**Kick-off: autonomous floor scrubber robot**

Building-cleaning contractors cannot staff their night shifts. They want a robot that scrubs hard floors in shops, stations and offices, takes the dirty water up again and finds its own way. One person sets it up, and can also drive it by hand.

**What it must do**
- Clean 500 mm wide with stock 20 inch pads: 508 mm across, 25 mm thick, with an 85 mm centre hole. Pad load selectable from 30 kg or less up to 35 kg.
- Carry 40 litres of clean water, and hold all that it takes back.
- Travel at 4 km/h. Scrub for two hours at the light pad load, then recharge within 12 hours from a 100 V socket.
- Work in 900 mm aisles, ride in a lift car 1,400 mm deep, and stand no higher than 1,050 mm, so that staff see over it.
- Weigh at most 220 kg without water.
- Climb 5 % ramps, and hold there when power fails. One person must be able to push it without power.
- Withstand splashes to IP24.
- Stop at the stop button, and on touching anything in front, without relying on software. Never drive off a stair.
- Filling, draining, changing the pad and taking the squeegee off need no tools. One person can reach the batteries.

**Business**
- 400 machines a year.
- Works cost 9,000 US dollars at most; tooling 150,000 US dollars in all.

We are a sheet-metal and machining shop. We have no stamping presses and no plastics machines, so each moulded or formed plastic part means a bought tool. Assembly is by hand, with ordinary tools.

# The design

**What the machine weighs, and where**

I budget 165 kg dry, but the parts I list add up to about 189 kg before hoses and looms. I size with the heavier figure: 230 kg with 40 litres. A 5 % ramp then pulls with 230 × 9.81 × 0.05 = 113 N, and rolling at 2 % adds 45 N, so the wheels need 158 N.

The 508 mm pad goes in front and the squeegee at the tail. The drive axle could sit at the tail or just behind the pad. At the tail, where the castors now are, the nose would sweep 905 mm when the robot turns on the spot; just behind the pad it sweeps 600. I take the second, with two driven wheels and two castors, and pay with a heavy nose. The batteries answer that. Two 12 V, 155 Ah lead blocks weigh 78 kg and lie 184 mm behind the axle, which gives 78 × 9.81 × 0.184 = 141 N m on the castors. A 30 kg lithium pack would give only 54 N m and cost more, so the works cost and the balance both choose lead. A 225 Ah pair would add about 35 kg and break the mass limit.

Scrubbing lightly takes about 40 A. From the 20-hour rate, 20 × (7.75/40)^1.2 × 0.8 = 2.2 hours.

**Two tanks round a battery**

If both tanks stood above the batteries, 40 litres over 500 × 590 mm would add 136 mm to a 950 mm machine, which is too high. So the clean tank wraps round the battery bay, and the recovery tank lies on top. It hinges on the left seam and swings 85 degrees to bare the batteries. Empty, it resists with about 33 N m and a gas spring takes 17, which leaves 16/0.456 = 35 N at the latch.

Both tanks are rotomoulded HDPE. Blow moulds would eat the tooling budget, and welded formed halves would put a long seam under suction. The clean tank has 6 mm walls, with drafted flutes in its inner walls. The recovery tank has 8 mm and ribs, because the fan may draw 15 kPa; how far warm walls sink in under that over the years must be worked out before the mould is ordered. Fixings go into blind spin-welded inserts, so no screw pierces a wall.

**Keeping the pad flat and loaded**

At 42 kg and a friction of 0.3, the pad needs 0.3 × 412 N × 0.169 m = 21 N m. A 560 W motor on a 12:1 gearbox gives 21 N m rated, 42 peak, at 230 rpm. A pad fixed rigidly to the shaft would ride on one edge where floors fall to a drain, so it hangs on a spherical bearing with 2.5 degrees of tilt, 11 mm at its rim. Three dowels drive an acetal lock plate, and the moulded PP-GF30 driver hangs in that by three steel studs and comes off with a twist.

Parallel links 165 mm long lift the deck. Its 21 kg on a 164 mm lever, against 52 mm at the actuator, need 650 N; the self-locking actuator gives 1,100. Once the pad touches, the last 17 mm of travel squeeze two springs of 3.9 N/mm from 12 to 29 mm, or 94 to 226 N. With some 17 kg of hanging deck that makes 27 to 40 kg, so the lift actuator also sets the pad load. A bump in the floor can raise it to 42 kg, where the float meets its stop.

The deck cover doubles as the bumper. It stands on an aluminium ring on four rubber mounts of 10 N/mm each. After about 3 mm, at some 130 N, it opens a switch; fingers end the travel at 6 mm.

**Wheels and brakes**

A 200 mm wheel at 106 rpm gives 4 km/h. Each 150 W motor with its 30:1 gearbox gives 12 N m, together 240 N at the floor against 158 needed. Spring brakes of 0.5 N m on the motor shafts hold 0.5 × 30 × 2/0.1 = 300 N. A twist-lock handle frees both by one cable.

I expect 900 N at most on a wheel. It acts 54 mm outside the outer bearing, so the 20 mm C45 shaft sees 49 N m and 62 MPa. The bearing's press fit about doubles that to 124, against some 280 that C45 stands in rotating bending. That 6204 bearing carries 2.8 kN, for about 15,000 hours of straight running. The hub is glass-filled nylon moulded over a stainless core, so key and bolt bear on metal.

**Picking the water up in a turn**

A squeegee fixed to the frame would leave water in bends. This one swings 30 degrees each way, rolls 2 degrees on two spherical bearings and floats on its own castors. A rope from a second actuator lifts it; a rigid rod would press it down. Two star knobs hold the beam in open slots, so it comes off by hand and breaks away when caught. The rubber blades are cut from sheet.

**Metal and covers without press tools**

At 400 a year, with no presses, the frame is laser-cut and bent steel: a 5 mm pan with side flanges for the drives, and welded parts set by tabs and pegs. Shafts, housings and studs are turned. Face, shelf and deck covers are vacuum-formed ABS, whose tools are cheap. Only the lids, the pad driver, the wheel hubs and the small parts of the face get injection moulds. The battery tray is formed too, and tyres, grips and sonar sleeves need rubber moulds.

**Wires, hoses and the hinge**

The stop button's two contacts feed the contactor coil, brakes, both actuators, pump and valve, so it cuts all motion without software. The bumper switches lie in series with the forward-enable inputs of the wheel and pad drivers; the robot can then only back away. The pad's driver is ordered with such an input; the fan's is the same kind, but its input is fed past the switches. Two lidars, cameras, ultrasonic heads and two drop sensors guide it.

What crosses the tank hinge needs slack. The fan's lead hangs as a 296 mm loop between two clips that stand 175 mm apart shut and 226 open. The exhaust hose runs along the hinge. The drain hose leaves along the hinge axis and mostly twists. The suction hose stretches.

The frame is welded and coated first. Then come castors, wheel drives, squeegee arms, the finished deck, shelf and face, clean tank, batteries, recovery tank, electrics and handles, and last squeegee, pad and lids. For service, the tank swings aside, and a screwed rear door comes off to bare the fuses.

**Check against the brief**

- Width and pads: met, 508 mm. Pad load: 27 to 40 kg, met by calculation.
- Water: the clean tank should hold about 43 litres to the brim, and the float shuts at 42; both to be tested by filling. A brimful could outrun the float by a litre, so the clean tank needs a fill mark at 40.
- Speed: met, 4 km/h with the pad raised. Run time: 2.2 hours at 27 kg, met by calculation with new batteries, but worn ones will fall short; at 42 kg it is about 1.7. A question to the buyer: must worn ones reach two hours too, at 224 kg with the 225 Ah pair and a larger battery bay?
- Charging: about ten hours at 18 A, to be tested.
- Aisle: met driving straight; the squeegee is 800 mm wide, which leaves 50 each side. The robot cannot turn round there. Length about 1,250 mm and height about 950: met.
- Mass: about 189 kg plus hoses, met by estimate; to be weighed.
- Ramp: met with pad and squeegee raised, 240 N against 158 driving and 300 against 113 holding; scrubbing uphill is to be tested. At full pad load with empty tanks it fails: wet wheels grip with 112 N, against 189 × 9.81 × 0.07 = 130 N. The controller must lighten the pad on ramps.
- Pushing without power: to be tested. Rolling takes 45 N, but if power fails while scrubbing, the self-locking actuators leave pad and squeegee down, and the pad alone can add 0.3 × 392 = 118 N. The drag of the back-driven gearboxes comes on top and is still to be worked out; if the sum is too much for one person, the lift actuator needs a hand release.
- IP24: to be tested.
- Stop button without software: met. Touch without software: missed in part. The deck cover senses what it meets, up to about 110 mm above the floor; a table edge that meets the face, or a post that meets the squeegee's end, opens no switch. Also, 300 N stops 230 kg from 4 km/h in 0.47 m, and the bumper gives 6 mm. The lidars must slow the robot first, and anything below their plane takes the knock. There is no stop button at the front. Safety scanners that see even a person lying down must replace the lidars and open the forward-enable line before contact, which will strain the works cost. The face, the tanks' sloping front above it, the shelf and the squeegee's ends need contact strips in series with the bumper switches, and the front needs a second stop button.
- Stairs: the drop sensors meet the floor about 0.7 m ahead of the axle, which leaves 0.2 s to react; to be tested. But at full pad load with empty tanks, wet wheels grip with only 0.3 × 38 × 9.81 = 112 N, and at 4 km/h 189 kg would run on 189 × 1.11²/(2 × 112) = 1.04 m, over the edge. So the controller must hold it to 2.5 km/h while the pad is down, where 0.41 m is enough, and it cleans less floor an hour. There are no drop sensors at the rear, so the controller must let the robot back only over floor that it has just crossed.
- Daily work without tools: met, though the pad driver slides out under the fully raised deck cover with only 6 mm to spare. Access to the batteries: met, once the upper tank is drained.
- Works cost and tooling: not costed. Lead batteries, rotomoulded tanks, formed covers and bent sheet serve them. Before release, parts and labour must be priced against 9,000 dollars, and all moulds and forming tools against 150,000.

Other trade-offs: at full pad load with both tanks empty, the drive wheels keep only about 38 kg, so grip is thin. The exhaust hose is a stiff ribbed kind, because a limp one may fold as the tank closes. The handles hide a little of the screen. The pan's cut edges would be sharp in the hand, so it is deburred before coating. The pad driver is handled at every change of pad, so the backs of its ribs are rounded by 0.8 mm.

The model that follows doesn't have the safety scanners, the contact strips and the front stop button yet. Still to be worked out are the scanners' make, seats and cost, how the strips and their leads run round the curved front, and a place for the button that a standing person can reach: the face ends 515 mm above the floor, and above it is tank. These three hold up the release, and so do the pricing, the sinking of the recovery tank's walls and the battery question, since a larger bay would change the clean tank's mould.

design.py (build123d, millimetres) builds the pieces and their assembly, and ends with product, the parts list, where each made piece names the folder of its shop programs. Its other words: bodies: what moves as one, the first standing still; joins: how the copies of a body hold; joints: a tree, each at 0 in the pose drawn; stops: copies that meet at the end of a range; loops: pins that close a linkage; couples: gears, screws, belts and cables; rolls: how it runs on the floor; springs: their two ends; cables: drawn only; order: each copy with the way it comes from, and how far; show: about six seconds of the product at work; along: threaded on before the wire is fixed; slings: cloth or cord fast to two bodies; carries: the load of its use; yearly: how many are made in a year; spec: the ratings, loads, sizes and flows of such a product; drives: what moves each axis; tools: tool points with their payload; unit: two parts of one bought reducer or screw. Part 1 of 6:

FILE: design.py
"""Autonomous floor scrubber-dryer, 20 inch. The robot faces -y; its left side is +x."""
from bisect import bisect
from functools import cache
from itertools import accumulate
from math import asin, copysign, cos, degrees, hypot, radians, sin, sqrt, tan
from typing import NamedTuple

from build123d import *


# ---------------------------------------------------------------- body
BODY_HALF, NOSE_Y, TAIL_Y, TAIL_R = 250, -130, 395, 25
ROOF = [(-500, 556, 8), (-474, 577, 15), (-430, 609, 35), (-368, 655, 62), (-290, 711, 82), (-203, 768, 89), (-76, 838, 93), (60, 892, 92), (240, 932, 85), (420, 949, 76)]  # y, crown, fall at x = 200
HULL = [(140, 224, -402, 2.2), (245, 238, -436, 2.45), (330, 244, -457, 2.75), (430, 248, -469, 2.9), (540, 250, -475, 3), (660, 248, -475, 3), (775, 239, -470, 3), (860, 226, -462, 3), (970, 200, -450, 3)]  # z, half width, nose, fullness
TANK_WALL, VACUUM_WALL, TANK_EDGE, TANK_ROUND = 6, 8, 14, 8  # walls of the clean and the recovery tank
TANK_DECK, SEAM_GAP, HINGE_GAP = 540, 4, 8
SEAM = [(-200, 830), (-174, 680), (-88, TANK_DECK)]  # y, z
SCOOP = [(237, 50, 228), (244, 395, 345), (219, 200, 160)]
FOOT_Y, CHEEK_Z, CHEEK_EDGE = -150, 245, 11
NOSE_BAY_HALF, NOSE_BAY_TOP, NOSE_BAY_Y = 201, 518, -115  # depth at the pan
BAY_HALF, BAY_Y, BAY_DRAFT = 175, -57, 1  # battery bay at the pan
FLUTE_DEEP, FLUTE_SLOPE, FLUTE_ROUND = 18, 10, 6  # grooves that stiffen the clean tank's inner walls
SIDE_FLUTES, FRONT_FLUTES, NOSE_FLUTES, CEILING_FLUTES = ((75, 175, 275), 250), ((-62, 62), 195), ((-125, 0, 125), 485), ((-62, 62), -420, -150)  # middles, and where they end
ARCH_R, ARCH_X = 122, 205
FILL_LID = (197, -191), (108, -328), -363, -218  # tip, cheek, front, rear
TOP_LID = (205, -36), -60, (183, 228), 238  # front corner, front, rear corner, rear
LID_T, LID_GAP, FILL_SEAT, TOP_SEAT, SEAT_RAMP = 3, 1.5, 3, 6, 25
RIM_DEEP, PLUG_GAP, PLUG_STRIP = 9, 4, 6  # the lids' rims; the room round the top lid's, and the sponge strip that fills it
GRIP_SLOPE, FILL_GRIP, TOP_GRIP = 33, (36, -420, -364, 629), (45, -125, -36, 824)  # finger pockets: half width, from, to, floor
LIP_BACK = 22  # the top lid overhangs its lip so far
FILL_MOUTH, TOP_MOUTH = (-280, 190, 100, 40), (104, 300, 204, 50)  # openings: y, width, length, corner
TANK_BOLTS = [(side * x, y) for side in (1, -1) for x, y in ((180, -76), (192, 250))]
OUTLET, PROBE, BOSS_HOLE, BOSS_FLANGE = (118, 180), (-130, 250), 20, 2  # water outlet and level probe: x, z
CLEAN_DRAIN, CLEAN_DRAIN_D = (330, 186), 22  # low in the right flank: y, z
INSERT_D, INSERT_CONE = 12, 16  # spin-weld inserts: hole and countersink
HINGE_X, HINGE_Y, HINGE_APART, HINGE_LONG, HINGE_T, HINGE_PIN = 255, 166, 244, 120, 1.5, 5
HINGE_YS = [HINGE_Y + k * HINGE_APART / 2 for k in (-1, 1)]
HINGE_Z, UPPER_FLOOR = TANK_DECK + HINGE_GAP / 2, TANK_DECK + HINGE_GAP
LEAF_WIDE, LEAF_LONG, LEAF_HOLES = 48, 410, {"lower": (35, 45), "upper": (35, 20)}  # holes: from the pin, from the middle of the knuckles
TANK_OPEN, BUMPERS = 85, [(-215, 10), (-215, 335)]
STAY_Y, STAY_FOOT_X, STAY_HEAD_X = -2, -37, 120
LATCH_X, LATCH_Z, LATCH_LONG, LATCH_OUT, LATCH_SCREWS, LATCH_OPEN = -201, 512, 60, 14, (35, 55), 160  # a draw latch across the seam at the rear
KEEPER_GROOVE = (655, 20)  # sunk in it, the keeper passes the upright as the tank swings: top, depth
CHECK_X, CHECK_Y, CHECK_Z, CHECK_T = 0, -36, 440, 2  # the strap that ends the tank's swing
RIB_WIDE, RIB_DRAFT, FLOOR_RIBS, BACK_RIB = 40, 3, ((-158, 64), 340, 50), (-40, 870, 30)  # against the suction: x, end, depth
FAN_AT, FAN_EARS, FAN_EAR_R, FAN_FACE, FAN_HORN, FAN_HORN_TURN = (-65, 160), (0, 120, 240), 84, -7.5, (92, 62, -36), -5
PIPE_D, PIPE_WALL, PIPE_BEND, CUFF_BORE = 38, 1.5, 60, 36  # 38 mm vacuum hose
SOCKET_D, SOCKET_LONG, WELD_FLANGE = 44, 44, (50, 3)  # spin-weld fittings
STUB_X, INLET_Z, DRAIN_Z, STUB_END = 190, 815, 575, 418
STANDPIPE_RISE, STANDPIPE_DROP, BAFFLE_Z = 269, 25, (730, 845)  # the float shuts at 42 litres
EXHAUST_AT, EXHAUST_SUNK = (149, -31), 10  # the port stands out under the pan, and is welded there
FAN_LEAD_D, WALL_CLIP_AT, FLOOR_CLIP_AT, FLOOR_CLIP_TURN = 9, (350, 515), (145, 160), 30  # the screws of the fan lead's clips: y, z on the bay's left wall, x, y under the recovery tank
LOOP_FOOT, LOOP_RISE = (173, 245, 432), (165, 205, 485)  # the service loop that hangs between them

# ---------------------------------------------------------------- face and shelf
FACE_T, FACE_HALF, FACE_TOP, FACE_LOW, FACE_CORNER, FACE_BACK, FACE_DRAFT = 3, 197, 515, 238, 85, -320, 1.5
FACE_SCREW_Y, FACE_SCREW_Z = -360, 330
EYE_AT, EYE_YAW, EYE_D, EYE_DEEP = (116.5, -452.5, 429), 20, 112, 16
RING_OUT, RING_IN, RING_LEDS, RING_SCREWS = 104, 71, 43, (90, 210, 330)
CAMERA_Z, BEZEL_Y, BEZEL_W, BEZEL_H, BEZEL_SCREW_X, BEZEL_SEAT = 432, -469, 88, 42, 53, -467
WINDOW_Z, WINDOW_W, WINDOW_H, WINDOW_PITCH = 475, 36, 29, 38.5
SONAR_X, SONAR_Z, SONAR_HOLE, SONAR_TILT = 26, 386, 30, 6.5
CHEEK = [(53, -115), (86, -103), (83, -68), (50, -80)]  # seen along the eye's axis, from its middle
PANEL_T, PANEL_Y, PANEL_WEB, PANEL_FOOT = 2, -412, 60, 36
PANEL_BOLTS = (60, 186, 216)  # along the foot
DROP_AT, DROP_Z, DROP_FOLD, DROP_TAB, DROP_SCREWS = 105, 382, 40, (18, 30), (12, 24)  # along a facet; the beam falls at 50 degrees
SHELF = [(66, -412, 6), (97, -518, 6), (178, -512, 70), (207, -385, 20), (229, -300, 8), (236, -284, 8), (236, -157, 6)]
SHELF_TOP, SHELF_LOW, SHELF_T, SHELF_DRAFT, SHELF_SCREW_Z = 210, 183, 3, 3, 196
ARM_T = 5
SHELF_CUT = [(150, -388, 20), (150, -342, 8), (202, -342, 8), (202, -130, 8)]
LIDAR_X, LIDAR_Y, LIDAR_D, LIDAR_HOLE, LIDAR_TOP, LIDAR_PITCH = 132, -449, 70, 76, 237, 44
LAMP_LONG, LAMP_TOP, LAMP_NOTCH_R = 78, 206, 3
SKIRT_NOTCH = (36, 3)

# ---------------------------------------------------------------- frame
PAN_TOP, PAN_T, PAN_HALF, PAN_FRONT, PAN_REAR = 160, 5, 208, -190, 505
SHELF_SEAT = PAN_TOP + ARM_T
CASTOR_X, CASTOR_Y, CASTOR_H, CASTOR_D, CASTOR_TRAIL, CASTOR_HOLES = 145, 325, 128, 100, 38, (80, 60)
BATTERY, BATTERY_Y, TRAY_T = (180, 327, 246), 204, 3  # BCI group GC12
STRAP_X, STRAP_WIDE, STRAP_T, TIE_ROD_OUT, TIE_ROD_LONG = 54, 25, 4, 191, 270  # the strap lies between the filler caps
PUMP_AT, VALVE_AT, STRAINER_AT = (-110, -24), (-1, -24), (142, 180)  # the strainer hangs under the pan
BARB_D, BARB_BORE = 7, 4.5  # barbs for 6 x 10 PVC water hose
LOOM_D, LOOM_HOLES = 34, [(-75, -162), (45, -162), (-70, 470), (70, 470), (32, 0), (80, 0), (119, 0)]
TAB_WIDE, TAB_LONG, TAB_PLAY, PEG_WIDE = 20, 4.5, 0.2, 5  # tabs and pegs set the welded parts on the pan
SADDLE_AT, SADDLE_PITCH = (68, 84), 68
PAN_WINDOW = (190, 100)  # under the middle of the batteries, which bear at their ends
UPRIGHT_T, UPRIGHT_HALF, UPRIGHT_Y, UPRIGHT_DEEP, UPRIGHT_KNEE, CONSOLE_LEAN, CONSOLE_LONG = 2, 165, 402, 100, 745, 33, 157
COVER_T, COVER_SCREWS, COVER_SEAL, SEAL_WIDE = 1.5, (190, 440, 680), 2, 15  # the clinch nuts' bodies end the squeeze of a 3 mm foam strip
APRON_Z, DOOR_ZS, DOOR_TOP_SCREWS = 700, (162, 724), (55, 712)
FASCIA, FASCIA_WINDOW, FASCIA_AT, FASCIA_PITCH = (320, 152), (276, 118), 80, (98, 134)
VENT_ZS, VENT_PITCH, GUARD_OFF = (230, 490), 14, 9
HANDLE_D, HANDLE_WALL, HANDLE_ROOT, HANDLE_RISE, HANDLE_TILT = 25, 1.5, (478, 878), 2, 24  # each horn runs to the rear, and turns in and up
HANDLE_LEG, HANDLE_BEND, HANDLE_TURN, HANDLE_BAR = 98, 38, 178, 92
HANDLE_T, HANDLE_BOLTS, THROTTLE_AT, THROTTLE_HOLE = 5, [(478, 665), (478, 755)], (478, 710), 12  # a throttle's plug passes its hole
HANGER_X, HANGER_Y, HANGER_Z, HANGER_T = 226, 493, 731, 4
COCKS_AT = [(-50, 600), (-120, 600)]  # the drain hoses of the recovery tank and of the clean tank
EYE_T, EYE_WIDE, EYE_GAP, EYE_HIGH, EYE_TOP, EYE_SCREWS = 3, 40, 21, 26, 34, 12  # eye bracket

# ---------------------------------------------------------------- wheel drives, along the axle from the middle
AXLE_Y, AXLE_Z, WHEEL_D, RIM_D, TYRE = 20, 100, 200, 166, (225, 275)
HOUSING_START, SPIGOT_D = 160, 56
HOUSING = [(90, 203), (SPIGOT_D, 214)], [(46.98, 203), (40, 214)]  # seats of two 6204 bearings and a 25 x 40 seal
HOUSING_PCD, HOUSING_BOLTS, GEARBOX_PCD, GEARBOX_BOLTS = 74, (0, 60, 120, 180), 72, (30, 150, 210, 330)
SHAFT_START, SHAFT = 136, [(20.01, 177), (25, 189), (20.01, 257.8)]
SHAFT_KEYS = [(149, 20), (236, 32)]  # DIN 6885 keys 6 x 6: middle, length
SLEEVE_START, SLEEVE = 203, ([(25, 216)], [(20.05, 216)])
HUB_SEAT, END_WASHER, FENDER_R, FENDER_T, FENDER_ARC = 258, 4, 111, 2, 160
WHEEL_RATIO = 30

# ---------------------------------------------------------------- scrub deck, drawn raised
DECK_X, DECK_Y, DECK_R, DECK_LOBE, DECK_LOBE_R = -15, -310, 271, (140, 62), 150
DECK_LOW, DECK_SHOULDER, DECK_TOP, DECK_SLOPE, DECK_DRAFT, DECK_T = 51, 106, 134, 48, 3, 3
DECK_SCREW_Z, DECK_RECESS, DECK_SCREWS = 87, 3, (-119, -74, -29, 29, 74)  # degrees from the front
DECK_NOTCH = [(112, DECK_LOW - 1), (84, 71)]
COLLAR, COLLAR_TOP, DECK_MOUTH = (250, 196, 50), 146, (216, 152, 25)
HATCH, HATCH_AT, HATCH_SCREWS = (122, 102), (11, -152), [(x, y) for x in (-54, 54) for y in (-44, 44)]
DIMPLE = (32, 4)  # the finger dimple before the hatch: across, deep
PAD_D, PAD_LOW, PAD_T, PAD_HOLE = 508, 26, 25, 85  # 20 inch floor pad
DRIVER_R, DRIVER_T, DRIVER_HIGH, PILOT_R, TROUGH_R, DRIVER_BOLTS = 247, 3.5, 25, 48.4, 100, 31
DRIVER_LOW = PAD_LOW + PAD_T
DRIVER_TOP = DRIVER_LOW + DRIVER_T
GIMBAL_Z, GIMBAL_TILT, GIMBAL_BALL = 61.5, 2.5, (12, 22, 10, 7, 18)  # GE 12 to ISO 12240-1: bore, outside, inner and outer width, ball
DISC_D, DISC_LOW, DISC_TOP, DISC_MOUTH = 96, DRIVER_TOP + 0.5, 65, 19  # the lock plate
PAD_HUB_START, PAD_HUB = DISC_TOP + 2, ([(94, 82), (42, 96)], [(86, 70.5), (30.1, 73.5), (25, 96)])  # its rim ends the gimbal's tilt
PIN_START, GIMBAL_PIN = 56.7, ([(11.98, 66.5), (14.5, 70.5), (30, 73.5)], [(8.5, 73.5)])
DOWEL, DOWEL_PLAY, DOWEL_ANGLE = (10, 24), 0.5, 80  # from a stud
STUD_START, STUD, STUD_TAP, STUD_HEX = DRIVER_LOW - 3, [(8, DRIVER_TOP), (12, DISC_TOP), (16, DISC_TOP + 3)], 12, (5, 4)
STUD_ANGLES, TWIST, KEYHOLE = (30, 150, 270), 32, (17, 12.4)  # the pad driver's twist lock
CATCH_T, CATCH_RING, CATCH_FINGER, CATCH_BARB, CATCH_SCREW = 2, (9.6, 17), (19, 22), 0.8, (17.5, 102)  # the lock spring: radii, and where its screws stand from a stud
PLATE_T, PLATE_TOP, PAD_GEAR_PCD, NOZZLE_AT, PAD_RATIO = 5, 103, 100, (50, 62), 12
PLATE_HALF, PLATE_ENDS, MOUNT, MOUNTS_AT = 118, 182, (20, 20), (92, 167)
BUMPER_T, BUMPER_RADII, BUMPER_PLAY, BUMPER_SINK, BUMPER_TAB = 3, (172, 210), 6, 1.5, (30, 222, 36)  # a tab's width, and the radius and angle of its knee
STRIKER_R, STRIKER_ANGLE, BUMP_CASE, BUMP_SCREWS = 160, 30, (30, 34, 16), 20
BUMPER_LOW = PLATE_TOP + MOUNT[1]
POST_X, POST_Y, FLOAT = 80.5, 15, 20
GUIDE_LOW, GUIDE_LONG = 168, 80
GUIDE = [(28, GUIDE_LONG)], [(18, GUIDE_LONG)]
POST = [(20, GUIDE_LOW - FLOAT - PLATE_TOP), (15.8, GUIDE_LOW + GUIDE_LONG - PLATE_TOP)]
SPRING_D, SPRING_WIRE, SPRING_COILS, SPRING_FREE = 27, 2.5, 6, 77  # 3.9 N/mm each: the pad load runs from 27 to 42 kg
TOWER_T, TOWER_HALF, TOWER_Y, TOWER_TOP, YOKE_Y = 5, 99.5, -126, 425, -380
LINK_T, LINK_LONG, LINK_RISE, LINK_Y, LINK_ZS, ARM_WIDE, LINK_WIDE = 6, 165, 7, -160, (190, 300), 32, 26
CROSS_Y, CROSS_TOP, CROSS_BAR, ACTUATOR_Z = -205, 196, (40, 10), 381.5  # the actuator's own end switch ends the lift
PIVOT_SHOULDER, ACTUATOR_SHUT = 8, 165

# ---------------------------------------------------------------- squeegee
FRONT_ARC, REAR_ARC = (-35, 560), (40, 525)  # centre y, radius of the face that carries the blade
WEB_T, WEB_LOW, BEAM_LOW, BEAM_T, BLADE_T, BAND_T, BAND_Z, BAND_WIDE = 5, 24, 55, 5, 3, 1.5, 38, 22
FRONT_SPAN, REAR_SPAN = (86, 88.5, 83), (95, 98.5, 92)  # degrees: web, blade, band
FRONT_SCREWS, REAR_SCREWS = (-37, -29, -20, -7, 7, 20, 29, 37), (-42, -26, -9, 9, 26, 42)
BLADE_NOTCHES = (-33, -24, -14, -4, 4, 14, 24, 33)
ROLLER_X, ROLLER_Y, ROLLER_BLOCK = 372, 348, (44, 30, 20)
ROLLER, ROLLER_EDGE = ([(18, 6), (50, 19.5)], [(10.2, 19.5)]), 1.5
TRAILER_ANGLE, TRAILER_R, TRAILER_TOP, TRAILER_HALF = 15, 654, 88, 28
GUARD_X, GUARD_WIDE, GUARD_YS, GUARD_LOW, GUARD_TOP = 309, 58, (375, 442), 45, 86
PORT_Y, PORT_LEAN, KNOB_X, KNOB_Y = 545, 35, 75, 540
SWING_Y, SWING_T, SWING, SWING_STOP = 360, 6, 30, 35
TRIM_YS, TRIM_Z, TRIM_BALL, TRIM_STOP_X, ROLL = (414, 470), 78.5, (10, 19, 9, 6, 16), 36, 2  # two GE 10 to ISO 12240-1
CARRIER_T, CARRIER_JOGGLE, CARRIER_FOOT = 6, 30, 516
TRIM_PRESS, GIMBAL_PRESS = 0.03, 0.04  # the seats of the spherical bearings are so much under size
TAIL_ARM_T, TAIL_ARM_HALF, TAIL_ARM_TOP, TAIL_PIVOT, ROPE_Y, TAIL_LIFT = 4, 28, 100, (130, 82), 430, 7  # the rope holds the swing arm, and so centres what it lifts
BOSS = [(28, 37.6)], [(18, 37.6)]
TAIL_ACTUATOR_Z, TAIL_STROKE = 420, 37  # the rod's last 13 of 50 let the squeegee sink into a hollow

# ---------------------------------------------------------------- electrics on the upright: x, z
CHARGER_AT, CONTACTOR_AT, FUSE_AT, BRANCH_FUSES_AT, BOARD_AT, COMPUTER_AT = (90, 300), (-92, 235), (-60, 335), (-122, 335), (0, 628), (0, 775)
WHEEL_DRIVERS_AT, DC_DRIVERS_AT, LEAD_HOLE = [(38, 505), (-38, 505)], [(110, 505), (-110, 505)], (-60, 420)
LEAD_SLOT, MAINS_AT, MAINS_CUT, EARTH_AT = (76, 42), (445, 645), (27.5, 32), (-118, 590)  # the inlet lies in the right flange, at y, z
BOARD, BOARD_HOLES, BOARD_LIFT = (180, 110, 2), (170, 100), 10
PLUGS = {"supply": (66, -45), "rings": (46, -45), "lamps": (30, -45), "valve": (12, -45), "pump": (-4, -45), "brakes": (-21, -45), "contactor": (-38, -45), "drivers": (-62, -45),
         "deck lift": (-62, 45), "squeegee lift": (-38, 45), "charger": (-19, 45), "stop": (-2, 45), "computer": (22, 45), "start": (39, 45), "left throttle": (49, 45), "right throttle": (60, 45), "level": (71, 45),
         "bumper": (-64, -10)}  # on the control board
SCREEN, SCREEN_X, SCREEN_SEAL, STOP_AT, START_AT, KEY_AT = (176, 106), -32, 1.4, (88, 48), (88, 98), (122, 76)  # on the fascia, in sight between the horns: x, along the slope
SPEAKER_AT, RELEASE_AT = (440, 605), (478, 615)  # in the left and the right flange: y, z

CLINCH = {3: (4.2, 6.3, 1.5), 4: (5.4, 7.9, 2)}  # self-clinching nuts: hole, body, height
PITCH = {3: 0.5, 4: 0.7, 5: 0.8, 6: 1, 8: 1.25, 10: 1.5, 12: 1.75, 22: 1.5, 78: 2}
BELOW, ABOVE = (Align.CENTER, Align.CENTER, Align.MAX), (Align.CENTER, Align.CENTER, Align.MIN)
UP, DOWN, LEFT, RIGHT, FRONT, REAR = (0, 0, 1), (0, 0, -1), (1, 0, 0), (-1, 0, 0), (0, -1, 0), (0, 1, 0)
SIDES = (1, -1)


# ---------------------------------------------------------------- drawing aids

def at(x=0.0, y=0.0, z=0.0, way=UP, across=None):
    """A place whose z axis points that way, and whose x axis points across."""
    way = Vector(way).normalized()
    across = Vector(across or (REAR if abs(way.X) > 0.9 else LEFT))
    return Plane((x, y, z), across - way * way.dot(across), way).location


def polar(r, angle, centre=(0, 0)):
    return centre[0] + r * cos(radians(angle)), centre[1] + r * sin(radians(angle))


def grown(sketch, by):
    """An outline grown all round, or shrunk."""
    with BuildSketch() as s:
        add(sketch)
        if by:
            offset(amount=by)
    if s.edges().filter_by(GeomType.OFFSET):  # arcs stay true arcs
        edges = [Edge.make_three_point_arc(e @ 0, e @ 0.5, e @ 1) if e.geom_type == GeomType.OFFSET else e for e in s.edges()]
        with BuildSketch() as s:
            make_face(edges)
    return s.sketch


def rounded(points, radius=0):
    """A polygon with round corners; a third number gives a corner its own radius."""
    with BuildSketch() as s:
        area = sum(a[0] * b[1] - a[1] * b[0] for a, b in zip(points, [*points[1:], points[0]]))
        Polygon(*[p[:2] for p in (points if area > 0 else points[::-1])], align=None)
        for p in points:
            if r := p[2] if len(p) > 2 else radius:
                fillet(s.vertices().sort_by_distance((p[0], p[1], 0))[0], r)
    return s.sketch


def both_sides(points):
    """The corners of a symmetric outline, from those of its +x half."""
    return [*points, *[(-p[0], *p[1:]) for p in points[::-1] if p[0]]]


def oblong(wide, long, corner, centre=(0, 0)):
    return rounded([(centre[0] + i * wide / 2, centre[1] + j * long / 2) for i, j in ((1, 1), (-1, 1), (-1, -1), (1, -1))], corner)


def prism(sketch, plane, start, end, edge=0.0, taper=0.0):
    """An outline on a plane, run from start to end along its normal; edge rounds the rim at start."""
    with BuildPart() as p:
        with BuildSketch(plane.offset(start)):
            add(sketch)
        extrude(amount=end - start, taper=taper)
        if edge:
            fillet(p.edges().group_by(Axis(plane.origin, plane.z_dir))[0 if end > start else -1], edge)
    return p.part


def spun(points, radius=0):
    """A section (r, z) revolved about z."""
    with BuildPart() as p:
        with BuildSketch(Plane.XZ):
            add(rounded(points, radius))
        revolve()
    return p.part


def stepped(start, steps, edge):
    """The line (r, z) of a stepped round, from its (diameter, end) steps, with a chamfer at both ends."""
    line = [(d / 2, z) for (d, end), begin in zip(steps, [start, *[s[1] for s in steps]]) for z in (begin, end)]
    (r0, z0), (r1, z1) = line[0], line[-1]
    return [(r0 - edge, z0), (r0, z0 + abs(edge)), *line[1:-1], (r1, z1 - abs(edge)), (r1 - edge, z1)] if edge else line


def turned(start, outside, inside=(), edge=0.5):
    bore = stepped(start, inside, -edge) if inside else [(0, start), (0, outside[-1][1])]
    return spun([*stepped(start, outside, edge), *bore[::-1]])


def tapped(d, deep):
    """A blind tapped hole that runs from z = 0 down, with its core hole and drill point."""
    core, end = round(d - PITCH[d], 1) / 2, deep + 3 * PITCH[d]
    return spun([(0, 0), (d / 2, 0), (d / 2, -deep), (core, -deep), (core, -end), (0, -end - 0.6 * core)])


def thread(d, start, end, male=False):
    return {"male": male, "d": d, "pitch": PITCH[d], "from": list(start), "to": list(end)}


class Blank(NamedTuple):
    """A sheet piece in the flat: what the laser cuts, the bends, and the holes (x, y, d, how) that are drilled afterwards."""
    outline: Sketch
    t: float
    bends: list = ()
    drilled: list = ()
    base: tuple = (0, 0)


def allowance(t, angle, radius=None):
    radius = radius or t
    return radians(abs(angle)) * (radius + t * (0.38 if radius <= t else 0.43 if radius <= 3 * t else 0.5))


def deduction(t, angle=90):
    """How much shorter the flat is than the two legs, measured to their outside corner."""
    return 4 * t * tan(radians(abs(angle)) / 2) - allowance(t, angle)


def bend(start, end, angle, **more):
    return {"from": list(start), "to": list(end), "angle": angle, **more}


def panels(blank):
    """The flat faces of a blank with their places once it is bent, and the solids of the bends between them."""
    t, strips = blank.t, []
    for b in blank.bends:
        start, end, wide = Vector(*b["from"]), Vector(*b["to"]), allowance(t, b["angle"], b.get("radius"))
        way = (end - start).normalized()
        strips.append((b, way, wide, Face.make_rect((end - start).length + 0.02, wide, Plane((start + end) / 2, way, UP))))
    flats = blank.outline.cut(*[s[3] for s in strips]).faces() if strips else blank.outline.faces()
    placed, knees = [(min(flats, key=lambda f: f.distance_to((*blank.base, 0))), Location())], []
    for face, place in placed:
        flats = [f for f in flats if f is not face]
        for strip in [s for s in strips if face.distance_to(s[3]) < 1e-4]:
            strips = [s for s in strips if s is not strip]
            b, way, wide, zone = strip
            out = way.cross(Vector(UP))
            out *= copysign(1, out.dot(zone.center() - face.closest_points(zone.center())[0]))
            radius = b.get("radius", t)
            axis = Axis(zone.center() - out * wide / 2 + Vector(0, 0, t + radius if b["angle"] > 0 else -radius), out.cross(Vector(UP)) * copysign(1, b["angle"]))
            for part in (blank.outline & zone).faces():
                if part.area > 1:
                    section = Face.make_rect(part.area / wide, t, Plane(part.center() - out * wide / 2 + Vector(0, 0, t / 2), way, out))
                    knees.append(Solid.revolve(section, abs(b["angle"]), axis).moved(place))
            turn = Location(axis.position) * Location((0, 0, 0), tuple(axis.direction), abs(b["angle"])) * Location(-axis.position - out * wide)
            placed += [(f, place * turn) for f in flats if f.distance_to(zone) < 1e-4]
    return placed, knees


def on_blank(placed, x, y):
    """Where a point of the flat's underside lies once the piece is bent."""
    return min(placed, key=lambda p: p[0].distance_to((x, y, 0)))[1] * Pos(x, y)


def folded(blank):
    placed, knees = panels(blank)
    with BuildPart() as piece:
        add([*[Solid.extrude(face, (0, 0, blank.t)).moved(place) for face, place in placed], *knees])
        if blank.drilled:
            add([Solid.make_cylinder(d / 2, blank.t + 2).moved(on_blank(placed, x, y) * Pos(0, 0, -1)) for x, y, d, _ in blank.drilled], mode=Mode.SUBTRACT)
    return piece.part


def tab(corner, angle, wide, long, t, fold, root=20):
    """A tab whose outside corner lies at corner and which points toward angle: its outline, its bend, and the flat's point so far along it."""
    def point(along, aside=0):
        return polar(aside, angle + 90, polar(along, angle, corner))
    less = deduction(t, fold)
    outline = rounded([(*point(-root, -wide / 2), 0), (*point(long - less, -wide / 2), 4), (*point(long - less, wide / 2), 4), (*point(-root, wide / 2), 0)])
    return outline, bend(point(-less / 2, -wide / 2), point(-less / 2, wide / 2), fold), lambda along, aside=0: point(along - less, aside)


class Hoop(NamedTuple):
    """A strip rolled about z, with its middle toward +y: holes are (degrees, z, wide, high), drilled ones (degrees, z, d); corner rounds both ends of its high edge."""
    r: float
    t: float
    span: float
    low: float
    high: float
    holes: list = ()
    drilled: list = ()
    corner: float = 0


def rolled(hoop):
    with BuildPart() as strip:
        with BuildSketch(Plane.XZ.rotated((0, 0, 90 - hoop.span / 2))):
            with Locations((hoop.r, hoop.low)):
                Rectangle(hoop.t, hoop.high - hoop.low, align=(Align.MIN, Align.MIN))
        revolve(revolution_arc=hoop.span)
        if hoop.corner:
            fillet(strip.edges().filter_by(GeomType.LINE).group_by(Axis.Z)[-1], hoop.corner)
        for angle, z, wide, high in [*hoop.holes, *[(*hole, hole[2]) for hole in hoop.drilled]]:
            with BuildSketch(Plane((*polar(hoop.r, 90 + angle), z), (*polar(1, 180 + angle), 0), (*polar(1, 90 + angle), 0))):
                SlotOverall(wide, high) if wide > high else Circle(wide / 2)
            extrude(amount=hoop.t + 2, both=True, mode=Mode.SUBTRACT)
    return strip.part


def piped(path, d, wall):
    """A tube along a wire."""
    with BuildPart() as tube:
        with BuildSketch(Plane(path @ 0, z_dir=path % 0)):
            Circle(d / 2)
            Circle(d / 2 - wall, mode=Mode.SUBTRACT)
        sweep(path=path)
    return tube.part


# ---------------------------------------------------------------- sculpted forms

def run_through(rows, count):
    """Rows at even steps along a smooth curve through the given ones."""
    curve = Edge.make_spline([Vector(*row) for row in rows])
    return [tuple(curve.position_at(k / (count - 1))) for k in range(count)]


def inset(grid, wall, axis):
    """A grid of section points moved in by a wall; each stays in its section's plane."""
    def moved(i, j):
        across = grid[i][min(j + 1, len(grid[i]) - 1)] - grid[i][max(j - 1, 0)]
        along = grid[min(i + 1, len(grid) - 1)][j] - grid[max(i - 1, 0)][j]
        normal = along.cross(across).normalized()
        level = normal - axis * normal.dot(axis)
        return grid[i][j] + level * (wall / level.length ** 2)
    return [[moved(i, j) for j in range(len(row))] for i, row in enumerate(grid)]


@cache
def roof(depth=0.0):
    """All that lies more than depth under the arched roof, which both tanks and both lids share."""
    grid = []
    for y, crown, sag in run_through(ROOF, 15):
        r = (200 ** 2 + sag ** 2) / (2 * sag)
        reach = asin((BODY_HALF + 6) / r)
        grid.append([Vector(r * sin(reach * k / 6), y, crown - r + r * cos(reach * k / 6)) for k in range(6, -7, -1)])
    sections = []
    for row in inset(grid, -depth, Vector(0, 1, 0)):
        feet = [row[-1], Vector(row[-1].X, row[0].Y, 0), Vector(row[0].X, row[0].Y, 0), row[0]]
        sections.append(Wire([Edge.make_spline(row, parameters=list(range(13))), *(Edge.make_line(a, b) for a, b in zip(feet, feet[1:]))]))
    return Solid.make_loft(sections)


@cache
def hull(depth=0.0):
    """The upright sides of the body, depth under the skin: a full nose, straight flanks and round tail corners."""
    grid, corner = [], TAIL_R - depth
    for (z, half, nose), (_, full, _) in zip(run_through([r[:3] for r in HULL], 12), run_through([(r[0], r[3], r[2]) for r in HULL], 12)):
        side = []
        for turn in range(0, 91, 10):
            s, c = sin(radians(turn)), cos(radians(turn))
            r = (s ** full + abs(c) ** full) ** (-1 / full)
            side.append(Vector(half * r * s, NOSE_Y + (nose - NOSE_Y) * r * c, z))
        side += [Vector(half, NOSE_Y + (TAIL_Y - TAIL_R - NOSE_Y) * k, z) for k in (0.14, 0.32, 0.62, 1)]
        grid.append([Vector(-p.X, p.Y, z) for p in side[:0:-1]] + side)
    middle = grid[len(grid) // 2]
    spacing = [0, *accumulate((b - a).length for a, b in zip(middle, middle[1:]))]
    sections = []
    for row in inset(grid, depth, Vector(0, 0, 1)):
        x, y, z = row[-1]
        tail = Vector(x - corner, y + corner, z), Vector(corner - x, y + corner, z)
        sections.append(Wire([Edge.make_spline(row, [Vector(0, -1, 0), Vector(0, 1, 0)], parameters=spacing, scale=False),
                              Edge.make_tangent_arc(row[-1], (0, 1, 0), tail[0]), Edge.make_line(*tail), Edge.make_tangent_arc(tail[1], (-1, 0, 0), row[0])]))
    return Solid.make_loft(sections)


def creases(shape, where=lambda p: True, angle=8):
    """The sharp edges of a shape whose middles lie where it says."""
    beside = {}
    for face in shape.faces():
        for edge in face.edges():
            beside.setdefault(edge, []).append(face)
    pairs = [(edge, edge.position_at(0.5), *faces) for edge, faces in beside.items() if len(faces) == 2]
    return [edge for edge, at, a, b in pairs if where(at) and a.normal_at(at).get_angle(b.normal_at(at)) > angle]


@cache
def seam_outline(floor=TANK_DECK):
    """The room of the recovery tank, seen from the side: behind the seam and above the clean tank's deck."""
    with BuildSketch() as s:
        with BuildLine():
            ThreePointArc(*SEAM)
            Polyline(SEAM[2], (600, TANK_DECK), (600, 1100), (SEAM[0][0], 1100), SEAM[0])
        make_face()
        if floor > TANK_DECK:
            split(bisect_by=Plane((0, floor, 0), z_dir=REAR))
        fillet(s.vertices().sort_by_distance((*SEAM[2], 0))[0], 30)
    return s.sketch


def face_outline(half, top):
    """The face's arch, seen from the front."""
    return rounded(both_sides([(half, 0, 0), (half, top, FACE_CORNER + half - FACE_HALF)]))


@cache
def fill_lid_outline():
    with BuildSketch() as s:
        with BuildLine():
            tip, cheek, front, rear = FILL_LID
            ThreePointArc((-tip[0], tip[1]), (0, rear), tip)
            chin = ThreePointArc((-cheek[0], cheek[1]), (0, front), cheek)
            TangentArc(cheek, tip, tangent=chin % 1)
            TangentArc((-cheek[0], cheek[1]), (-tip[0], tip[1]), tangent=-(chin % 0))
        make_face()
        fillet([s.vertices().sort_by(Axis.X)[k] for k in (0, -1)], 4)
    return s.sketch


@cache
def top_lid_outline():
    with BuildSketch() as s:
        with BuildLine():
            (fx, fy), front, (rx, ry), rear = TOP_LID
            ThreePointArc((-fx, fy), (0, front), (fx, fy))
            Line((fx, fy), (rx, ry))
            ThreePointArc((rx, ry), (0, rear), (-rx, ry))
            Line((-rx, ry), (-fx, fy))
        make_face()
        fillet(s.vertices(), 5)
    return s.sketch


@cache
def roof_table():
    return run_through(ROOF, 200)


def on_roof(x, y):
    """The point of the roof's skin above x, y."""
    rows = roof_table()
    k = bisect([row[0] for row in rows], y)
    share = (y - rows[k - 1][0]) / (rows[k][0] - rows[k - 1][0])
    crown, sag = (a + (b - a) * share for a, b in zip(rows[k - 1][1:], rows[k][1:]))
    r = (200 ** 2 + sag ** 2) / (2 * sag)
    return Vector(x, y, crown - r + sqrt(r * r - x * x))


def roof_normal(x, y):
    return (on_roof(x + 1, y) - on_roof(x - 1, y)).cross(on_roof(x, y + 1) - on_roof(x, y - 1)).normalized()


def lid_seat(outline, depth, wall):
    """The dished recess in the roof that a lid lies in; with a wall, the bulge that it makes inside the tank."""
    face = grown(outline, LID_GAP).face()

    def ring(rise, z=None):
        def point(edge, t):
            at, way = edge.position_at(t), edge.tangent_at(t)
            up, skin = roof_normal(at.X, at.Y), on_roof(at.X, at.Y)
            out = (on_roof(at.X + way.X, at.Y + way.Y) - skin).cross(up).normalized() * (-1 if face.is_inside(at + way.cross(Vector(UP))) else 1)
            p = skin + Vector(0, 0, -depth / up.Z) + up * (rise - wall) + out * (rise / tan(radians(SEAT_RAMP)) + wall * tan(radians(SEAT_RAMP / 2)))
            return Vector(p.X, p.Y, z or p.Z)
        return Wire([Edge.make_spline([point(edge, k / 8) for k in range(9)], parameters=list(range(9))) for edge in face.wire().edges()])

    with BuildPart() as seat:
        add(Solid.make_loft([ring(-1, 560), ring(-1), ring(depth + 2.5), ring(depth + 2.5, 1000)], ruled=True))
        add(roof(depth + wall), mode=Mode.SUBTRACT)
    return seat.part


def pocket(x, y0, y1, floor, wall):
    """A finger pocket in the roof, grown by a wall."""
    return prism(grown(rounded(both_sides([(x, y0), (x, y1)]), 10), wall * tan(radians(45 - GRIP_SLOPE / 2))), Plane.XY, floor - wall, floor + 80, 6 + wall, -GRIP_SLOPE)


@cache
def body_form(wall=0.0):
    with BuildPart() as body:
        add(hull(wall))
        add(roof(wall), mode=Mode.INTERSECT)
        fillet(creases(body.part, lambda p: p.Z > 500), TANK_EDGE - wall)
    return body.part


def on_bay_wall(x, y, z, angle):
    """A place at height z on a drafted wall of the battery bay, which stands at x, y on the pan and faces toward angle."""
    return at(*polar(-(z - PAN_TOP) * tan(radians(BAY_DRAFT)), angle, (x, y)), z, (*polar(cos(radians(BAY_DRAFT)), angle), sin(radians(BAY_DRAFT))), (*polar(1, angle + 90), 0))


def on_bay_front(x, z):
    return on_bay_wall(x, BAY_Y, z, 90)


def flute(place, long, wall):
    """A drafted groove, grown by a wall, that runs so far along y from its round end and sinks against z."""
    outline = rounded(both_sides([(RIB_WIDE / 2 - 2, 0), (RIB_WIDE / 2 - 2 + long * tan(radians(BAY_DRAFT)), long)]), 14)
    return prism(grown(outline, wall * tan(radians(45 - FLUTE_SLOPE / 2))), Plane.XY, -FLUTE_DEEP - wall, 3, 6 + wall, -FLUTE_SLOPE).moved(place)


def flutes(wall):
    """Those of the battery bay run out upward, those of the nose bay downward: each leaves with its half of the mould."""
    nose = at(0, NOSE_BAY_Y, PAN_TOP, (0, *polar(1, 180 + BAY_DRAFT)), RIGHT)
    (xs, front, rear), high = CEILING_FLUTES, TANK_DECK + 80
    return [*[flute(on_bay_wall(side * BAY_HALF, y, SIDE_FLUTES[1], 90 + 90 * side), high - SIDE_FLUTES[1], wall) for side in SIDES for y in SIDE_FLUTES[0]],
            *[flute(on_bay_front(x, FRONT_FLUTES[1]), high - FRONT_FLUTES[1], wall) for x in FRONT_FLUTES[0]],
            *[flute(nose * Pos(x, PAN_TOP - NOSE_FLUTES[1]), NOSE_FLUTES[1] - PAN_TOP + 60, wall) for x in NOSE_FLUTES[0]],
            *[flute(at(x, rear, NOSE_BAY_TOP, DOWN), rear - front, wall) for x in xs]]


def bay_form(wall=0.0, low=PAN_TOP - 20):
    """The battery bay, which widens upward and is open to the rear."""
    outline = grown(rounded(both_sides([(BAY_HALF, BAY_Y, 12), (BAY_HALF, 600)]), 0), wall + (low - PAN_TOP) * tan(radians(BAY_DRAFT)))
    return prism(outline, Plane.XY, low, TANK_DECK + 60, taper=-BAY_DRAFT)


def nose_bay_form(wall=0.0):
    """The room behind the face, whose back wall leans forward."""
    with BuildPart() as bay:
        add(prism(face_outline(NOSE_BAY_HALF + wall, NOSE_BAY_TOP + wall), Plane.XZ, 0, 600))
        split(bisect_by=Plane((0, NOSE_BAY_Y + wall, PAN_TOP), z_dir=(0, *polar(1, 180 + BAY_DRAFT))))
        fillet(bay.faces().sort_by(Axis.Y)[-1].edges(), 6 + wall)
    return bay.part


def scoop(side):
    """The plane by which a flank tucks in behind its wheel; it faces inward."""
    a, b, c = (Vector(side * x, y, z) for x, y, z in SCOOP)
    return Plane(a, z_dir=(b - a).cross(c - a) * side)


@cache
def clean_tank_form(wall=0.0):
    """The clean tank's skin, or with a wall the room inside it."""
    with BuildPart() as tank:
        add(body_form(wall))
        add(prism(grown(seam_outline(), wall), Plane.YZ, -300, 300), mode=Mode.SUBTRACT)
        add(nose_bay_form(wall), mode=Mode.SUBTRACT)
        fillet(creases(tank.part, lambda p: p.Z > TANK_DECK - 10 or p.Y < FOOT_Y - 10 and p.Z > PAN_TOP - 10, 20), CHEEK_EDGE - wall)
        for side in SIDES:
            split(bisect_by=scoop(side).offset(wall), keep=Keep.TOP)
        under = rounded([(-600, 0), (600, 0), (600, PAN_TOP), (FOOT_Y, PAN_TOP), (FOOT_Y, CHEEK_Z, 12), (-600, CHEEK_Z)], 0)
        add(prism(grown(under, wall), Plane.YZ, -300, 300), mode=Mode.SUBTRACT)
        add(bay_form(wall), mode=Mode.SUBTRACT)
        arch = rounded([(AXLE_Y - ARCH_R - 4, 0), (AXLE_Y + ARCH_R + 4, 0), (AXLE_Y + ARCH_R, AXLE_Z + ARCH_R, ARCH_R - 2), (AXLE_Y - ARCH_R, AXLE_Z + ARCH_R, ARCH_R - 2)], 0)
        for side in (1, -1):
            add(prism(grown(arch, wall), Plane.YZ, side * (ARCH_X - wall), side * 300, 6 + wall), mode=Mode.SUBTRACT)
        fillet(creases(tank.part, angle=20), TANK_ROUND - 5 / 6 * wall)  # the powder lies thicker in the corners
        add(flutes(wall), mode=Mode.SUBTRACT)
        fillet(creases(tank.part, angle=20), FLUTE_ROUND - 2 / 3 * wall)
        add(lid_seat(fill_lid_outline(), FILL_SEAT, wall), mode=Mode.SUBTRACT)
        if wall:  # and in the groove behind the lid's seat
            fillet(creases(tank.part, lambda p: p.Z > SEAM[1][1] and p.Y > FILL_LID[3], SEAT_RAMP + 5), 3)
        add(pocket(*FILL_GRIP, wall), mode=Mode.SUBTRACT)
    return tank.part


def rib_hollows(wall=0.0):
    """The hollows of the recovery tank, grown by a wall: two ribs run along its floor, and a rib and the keeper's groove up its back."""
    xs, end, high = FLOOR_RIBS
    with BuildPart() as ribs:
        for x in xs:
            add(prism(oblong(RIB_WIDE + 2 * wall, 600 + 2 * wall, 16 + wall, (x, end - 300)), Plane.XY, UPPER_FLOOR + high + wall, TANK_DECK, 8 + wall, -RIB_DRAFT))
        for x, top, deep in (BACK_RIB, (LATCH_X, *KEEPER_GROOVE)):
            add(prism(oblong(RIB_WIDE + 2 * wall, 400 + 2 * wall, 16 + wall, (x, top - 200)), Plane.XZ, deep + wall - TAIL_Y, -TAIL_Y - 8, 8 + wall, -RIB_DRAFT))
    return ribs.part


@cache
def recovery_tank_form(wall=0.0):
    """The recovery tank's skin, or with a wall the room inside it."""
    with BuildPart() as tank:
        add(body_form(wall))
        add(prism(grown(seam_outline(UPPER_FLOOR - SEAM_GAP), -SEAM_GAP - wall), Plane.YZ, -300, 300), mode=Mode.INTERSECT)
        if wall:  # the powder lies thicker in the corners
            fillet(creases(tank.part, angle=20), 2)
        add(rib_hollows(wall), mode=Mode.SUBTRACT)
        if not wall:
            fillet(creases(tank.part, angle=20), 4)
        add(lid_seat(top_lid_outline(), TOP_SEAT, wall), mode=Mode.SUBTRACT)
        add(pocket(*TOP_GRIP, wall), mode=Mode.SUBTRACT)
    return tank.part


# ---------------------------------------------------------------- tanks and lids

def mouth(size, by=0.0):
    y, wide, long, corner = size
    return oblong(wide + 2 * by, long + 2 * by, corner + by, (0, y))


def leaf_screws(which):
    inward, apart = LEAF_HOLES[which]
    return [(HINGE_X - inward, y + side * apart) for y in HINGE_YS for side in SIDES]


CHECK_ENDS = [on_bay_front(CHECK_X, CHECK_Z), at(CHECK_X, CHECK_Y, UPPER_FLOOR, DOWN)]
LATCH, KEEPER = at(LATCH_X, TAIL_Y, LATCH_Z, REAR, RIGHT), at(LATCH_X, TAIL_Y - KEEPER_GROOVE[1], LATCH_Z + LATCH_LONG, REAR, RIGHT)
LATCH_SEATS, KEEPER_SEATS = ([place * Pos(0, way * along) for along in LATCH_SCREWS] for place, way in ((LATCH, -1), (KEEPER, 1)))
LEAD_CLIPS = [on_bay_wall(BAY_HALF, *WALL_CLIP_AT, 180) * Rot(0, 0, -90), at(*FLOOR_CLIP_AT, UPPER_FLOOR, DOWN) * Rot(0, 0, FLOOR_CLIP_TURN)]
CLEAN_INSERTS = [*[(at(x, y, PAN_TOP, DOWN), 6) for x, y in TANK_BOLTS], (CHECK_ENDS[0], 6), *[(at(x, y, TANK_DECK), 5) for x, y in [*leaf_screws("lower"), *BUMPERS]],
                 *[(place, 5) for place in LATCH_SEATS], (LEAD_CLIPS[0], 5)]  # place, thread
RECOVERY_INSERTS = [*[(at(x, y, UPPER_FLOOR, DOWN), 5) for x, y in [*leaf_screws("upper"), *[(STAY_HEAD_X + side * EYE_SCREWS, STAY_Y) for side in SIDES]]],
                    *[(at(*polar(FAN_EAR_R, a, FAN_AT), UPPER_FLOOR, DOWN), 6) for a in FAN_EARS], (CHECK_ENDS[1], 6), *[(place, 5) for place in KEEPER_SEATS], (LEAD_CLIPS[1], 5)]

BOSSES = [on_bay_front(*OUTLET), on_bay_front(*PROBE)]
CLEAN_ELBOW = at(*scoop(-1).intersect(Axis((0, *CLEAN_DRAIN), RIGHT)), -scoop(-1).z_dir, REAR)
SOCKETS, DRAIN = [at(*FAN_AT, UPPER_FLOOR, DOWN), at(STUB_X, TAIL_Y, INLET_Z, REAR)], at(STUB_X, TAIL_Y, DRAIN_Z, REAR)
CLEAN_HOLES, RECOVERY_HOLES = [*[(place, BOSS_HOLE) for place in BOSSES], (CLEAN_ELBOW, CLEAN_DRAIN_D)], [*[(place, SOCKET_D) for place in SOCKETS], (DRAIN, PIPE_D)]  # drilled for the spin-weld fittings


def insert_seat(long):
    """A drilled and countersunk hole that runs from z = 0 down; the cone is the insert's weld."""
    return spun([(0, 0), (INSERT_CONE / 2, 0), (INSERT_D / 2, (INSERT_D - INSERT_CONE) / 2), (INSERT_D / 2, -long), (0, -long)])


def tank_shell(form, wall, inserts, holes, opening):
    with BuildPart() as tank:
        add(form())
        add(form(wall), mode=Mode.SUBTRACT)
        add([opening, *[insert_seat(wall + 3).moved(place) for place, _ in inserts], *[Solid.make_cylinder(d / 2, wall + 3).moved(place * Pos(0, 0, -wall - 2)) for place, d in holes]], mode=Mode.SUBTRACT)
    return tank.part


def make_clean_tank():
    return tank_shell(clean_tank_form, TANK_WALL, CLEAN_INSERTS, CLEAN_HOLES, prism(mouth(FILL_MOUTH), Plane.XY, 620, 800))


def make_recovery_tank():
    return tank_shell(recovery_tank_form, VACUUM_WALL, RECOVERY_INSERTS, RECOVERY_HOLES, prism(mouth(TOP_MOUTH), Plane.XY, 760, 1000))


def lid_plug(opening, gap):
    """The drafted outside of a lid's rim."""
    high = on_roof(0, opening[0] + opening[2] / 2).Z + 5
    return prism(mouth(opening, -gap), Plane.XY, high, high - 140, taper=0.5)


def lid(outline, opening, gap=1):
    """A lid flush with the roof, with a drafted rim under it that locates in the tank's opening."""
    high = on_roof(0, opening[0] + opening[2] / 2).Z + 5
    with BuildPart() as rim:
        add(lid_plug(opening, gap))
        add(prism(mouth(opening, -gap - 2.5), Plane.XY, high - 140, high, taper=0.52), mode=Mode.SUBTRACT)
    with BuildPart() as shell:
        add(prism(outline, Plane.XY, 560, 1000))
        add(roof(), mode=Mode.INTERSECT)
        add(roof(LID_T), mode=Mode.SUBTRACT)
        add(rim.part & roof(LID_T / 2) - roof(LID_T + RIM_DEEP))
    return shell.part


def make_fill_lid():
    return lid(fill_lid_outline(), FILL_MOUTH)


def make_top_lid():
    half, front = TOP_GRIP[0] - 7, TOP_LID[1]
    with BuildPart() as top:
        add(lid(top_lid_outline(), TOP_MOUTH, PLUG_GAP))
        lip = prism(oblong(2 * half, 2.6, 1, (0, front + LIP_BACK + 2)), Plane.XY, on_roof(0, front + LIP_BACK + 6).Z, TOP_GRIP[3] + 3, taper=0.6)  # the lip that ends the finger room
        add(lip & roof(LID_T / 2))
    return top.part


def make_lid_gasket():
    with BuildPart() as gasket:
        with BuildSketch(Plane.XY.offset(760)):
            add(mouth(TOP_MOUTH, 15))
            add(mouth(TOP_MOUTH, 3), mode=Mode.SUBTRACT)
        extrude(amount=240)
        add(roof(LID_T), mode=Mode.INTERSECT)
        add(roof(TOP_SEAT + 1.6), mode=Mode.SUBTRACT)  # squeezed by a third, as it is under the fan's suction
    return gasket.part


def make_lid_strip():
    """Squeezed between rim and mouth, it grips with about 80 N, and keeps the 5 N lid on when the tank is tipped"""
    with BuildPart() as strip:
        add(lid_plug(TOP_MOUTH, PLUG_GAP - PLUG_STRIP))
        add(lid_plug(TOP_MOUTH, PLUG_GAP), mode=Mode.SUBTRACT)
        add(roof(LID_T), mode=Mode.INTERSECT)
        add(roof(LID_T + RIM_DEEP), mode=Mode.SUBTRACT)
    return strip.part


def leaf_blank(which):
    """A hinge leaf along the seam: x runs from the knuckles' middle to their curl; on each pin the lower has three knuckles, the upper two."""
    curl, radius, knuckle = 290, HINGE_PIN / 2, HINGE_LONG / 5
    long, pins = allowance(HINGE_T, curl, radius), [y - HINGE_Y for y in HINGE_YS]
    with BuildSketch() as leaf:
        add(rounded([(-5, -LEAF_LONG / 2, 2), (-5, LEAF_LONG / 2, 2), (-LEAF_WIDE, LEAF_LONG / 2, 4), (-LEAF_WIDE, -LEAF_LONG / 2, 4)]))
        with Locations([(-5, y + k * knuckle) for y in pins for k in ((-2, 0, 2) if which == "lower" else (-1, 1))]):
            Rectangle(long + 5, knuckle - (0 if which == "lower" else 0.6), align=(Align.MIN, Align.CENTER))
        with Locations([(x - HINGE_X, y - HINGE_Y) for x, y in leaf_screws(which)]):
            Circle(3, mode=Mode.SUBTRACT)
    return Blank(leaf.sketch, HINGE_T, [bend((long / 2, y - HINGE_LONG / 2), (long / 2, y + HINGE_LONG / 2), curl, radius=radius, curl=True) for y in pins], base=(-20, 0))


def make_lower_leaf():
    return folded(leaf_blank("lower"))


def make_upper_leaf():
    return folded(leaf_blank("upper"))


PIN_D, PIN_END, CLIP_GROOVE, CLIP_T = HINGE_PIN - 0.2, HINGE_LONG / 2 + 3, 3.2, 0.6  # grooves for DIN 6799 3.2
CLIP_AT = HINGE_LONG / 2 + 0.25
PIN_STEPS = [(PIN_D, -CLIP_AT - CLIP_T - 0.1), (CLIP_GROOVE, -CLIP_AT), (PIN_D, CLIP_AT), (CLIP_GROOVE, CLIP_AT + CLIP_T + 0.1), (PIN_D, PIN_END)]


def make_hinge_pin():
    return turned(-PIN_END, PIN_STEPS, edge=0.4)


def make_standpipe():
    with BuildLine(Plane.YZ) as way:
        Line((0, 0), (0, STANDPIPE_RISE))
        ThreePointArc((0, STANDPIPE_RISE), (-PIPE_BEND, STANDPIPE_RISE + PIPE_BEND), (-2 * PIPE_BEND, STANDPIPE_RISE))
        Line((-2 * PIPE_BEND, STANDPIPE_RISE), (-2 * PIPE_BEND, STANDPIPE_RISE - STANDPIPE_DROP))
    return piped(way.wire(), PIPE_D, PIPE_WALL)


BAFFLE = Hoop(PIPE_BEND + PIPE_D / 2, 1, 160, *BAFFLE_Z)  # keeps the spray from the float
INLET_LEGS, INLET_TURN, PORT_LONG, EXHAUST_LONG = (75, 30), 60, 46, 30


def make_baffle():
    return rolled(BAFFLE)


def make_inlet_elbow():
    with BuildLine(Plane.YZ) as way:
        knee = PIPE_BEND * tan(radians(INLET_TURN / 2))
        FilletPolyline((0, 0), (-INLET_LEGS[0] - knee, 0), polar(INLET_LEGS[1] + knee, 180 + INLET_TURN, (-INLET_LEGS[0] - knee, 0)), radius=PIPE_BEND)
    return piped(way.wire(), PIPE_D, PIPE_WALL)


def spigot(long, mitre=0):
    with BuildPart() as tube:
        with BuildSketch(Plane.XY.offset(-PIPE_D)):
            Circle(PIPE_D / 2)
            Circle(PIPE_D / 2 - PIPE_WALL, mode=Mode.SUBTRACT)
        extrude(amount=PIPE_D + long)
        split(bisect_by=Plane.XY.rotated((mitre, 0, 0)))
    return tube.part


def make_exhaust_port():
    return spigot(EXHAUST_LONG + PAN_T)


def make_eye_bracket():
    """The fork that takes the eye of an actuator or of the stay."""
    with BuildPart() as fork:
        with BuildSketch(Plane.XZ):
            add(rounded(both_sides([(EYE_GAP / 2 + EYE_T, 0, 2 * EYE_T), (EYE_GAP / 2 + EYE_T, EYE_TOP, 0), (EYE_GAP / 2, EYE_TOP, 0), (EYE_GAP / 2, EYE_T, EYE_T)])))
        extrude(amount=EYE_WIDE / 2, both=True)
        with Locations(at(0, 0, EYE_HIGH, LEFT)):
            Hole(3.1)
        with Locations([(0, side * EYE_SCREWS, EYE_T) for side in SIDES]):
            Hole(2.75)
    return fork.part


# ---------------------------------------------------------------- face

EYES = [at(side * EYE_AT[0], *EYE_AT[1:], (side * sin(radians(EYE_YAW)), -cos(radians(EYE_YAW)), 0)) for side in SIDES]
BEZEL = at(0, BEZEL_Y, CAMERA_Z, FRONT)
SONAR_Y = min(hit[0].Y for hit in hull().find_intersection_points(Axis((SONAR_X, -600, SONAR_Z), REAR)))
SONARS = [at(side * SONAR_X, SONAR_Y, SONAR_Z, (0, *polar(1, 180 + SONAR_TILT))) for side in SIDES]


def face_side(y):
    """Half the face's width, which grows toward the rear by its draft."""
    return FACE_HALF + (y - FACE_SCREW_Y) * tan(radians(FACE_DRAFT))


@cache
def face_form(wall=0.0, low=FACE_LOW, back=FACE_BACK):
    with BuildPart() as form:
        add(prism(face_outline(face_side(back) - wall, FACE_TOP + face_side(back) - face_side(FACE_BACK) - wall), Plane.XZ, -back, 500, taper=FACE_DRAFT))
        add(hull(wall), mode=Mode.INTERSECT)
        split(bisect_by=Plane.XY.offset(low))
        fillet(creases(form.part, lambda p: p.Z > low + 1 and p.Y < back - 1), 9 - wall)
    return form.part


def face_openings():
    """What is routed from the front: the three windows and the camera."""
    with BuildSketch() as holes:
        with Locations([(k * WINDOW_PITCH, WINDOW_Z) for k in (-1, 0, 1)]):
            RectangleRounded(WINDOW_W, WINDOW_H, 3.5)
        with Locations((0, CAMERA_Z)):
            RectangleRounded(BEZEL_W + 0.6, BEZEL_H + 0.6, 9.3)
    return holes.sketch


def eye_openings(side):
    with BuildSketch() as holes:
        Circle(EYE_D / 2 + 0.1)
        add(rounded([(side * x, z) for x, z in CHEEK], 5.5))
    return holes.sketch


FACE_SCREWS = [at(side * face_side(FACE_SCREW_Y + 4), FACE_SCREW_Y, FACE_SCREW_Z, (side, 0, 0), UP) for side in SIDES]
BEZEL_SCREWS = [at(side * BEZEL_SCREW_X, BEZEL_SEAT, CAMERA_Z, FRONT) for side in SIDES]
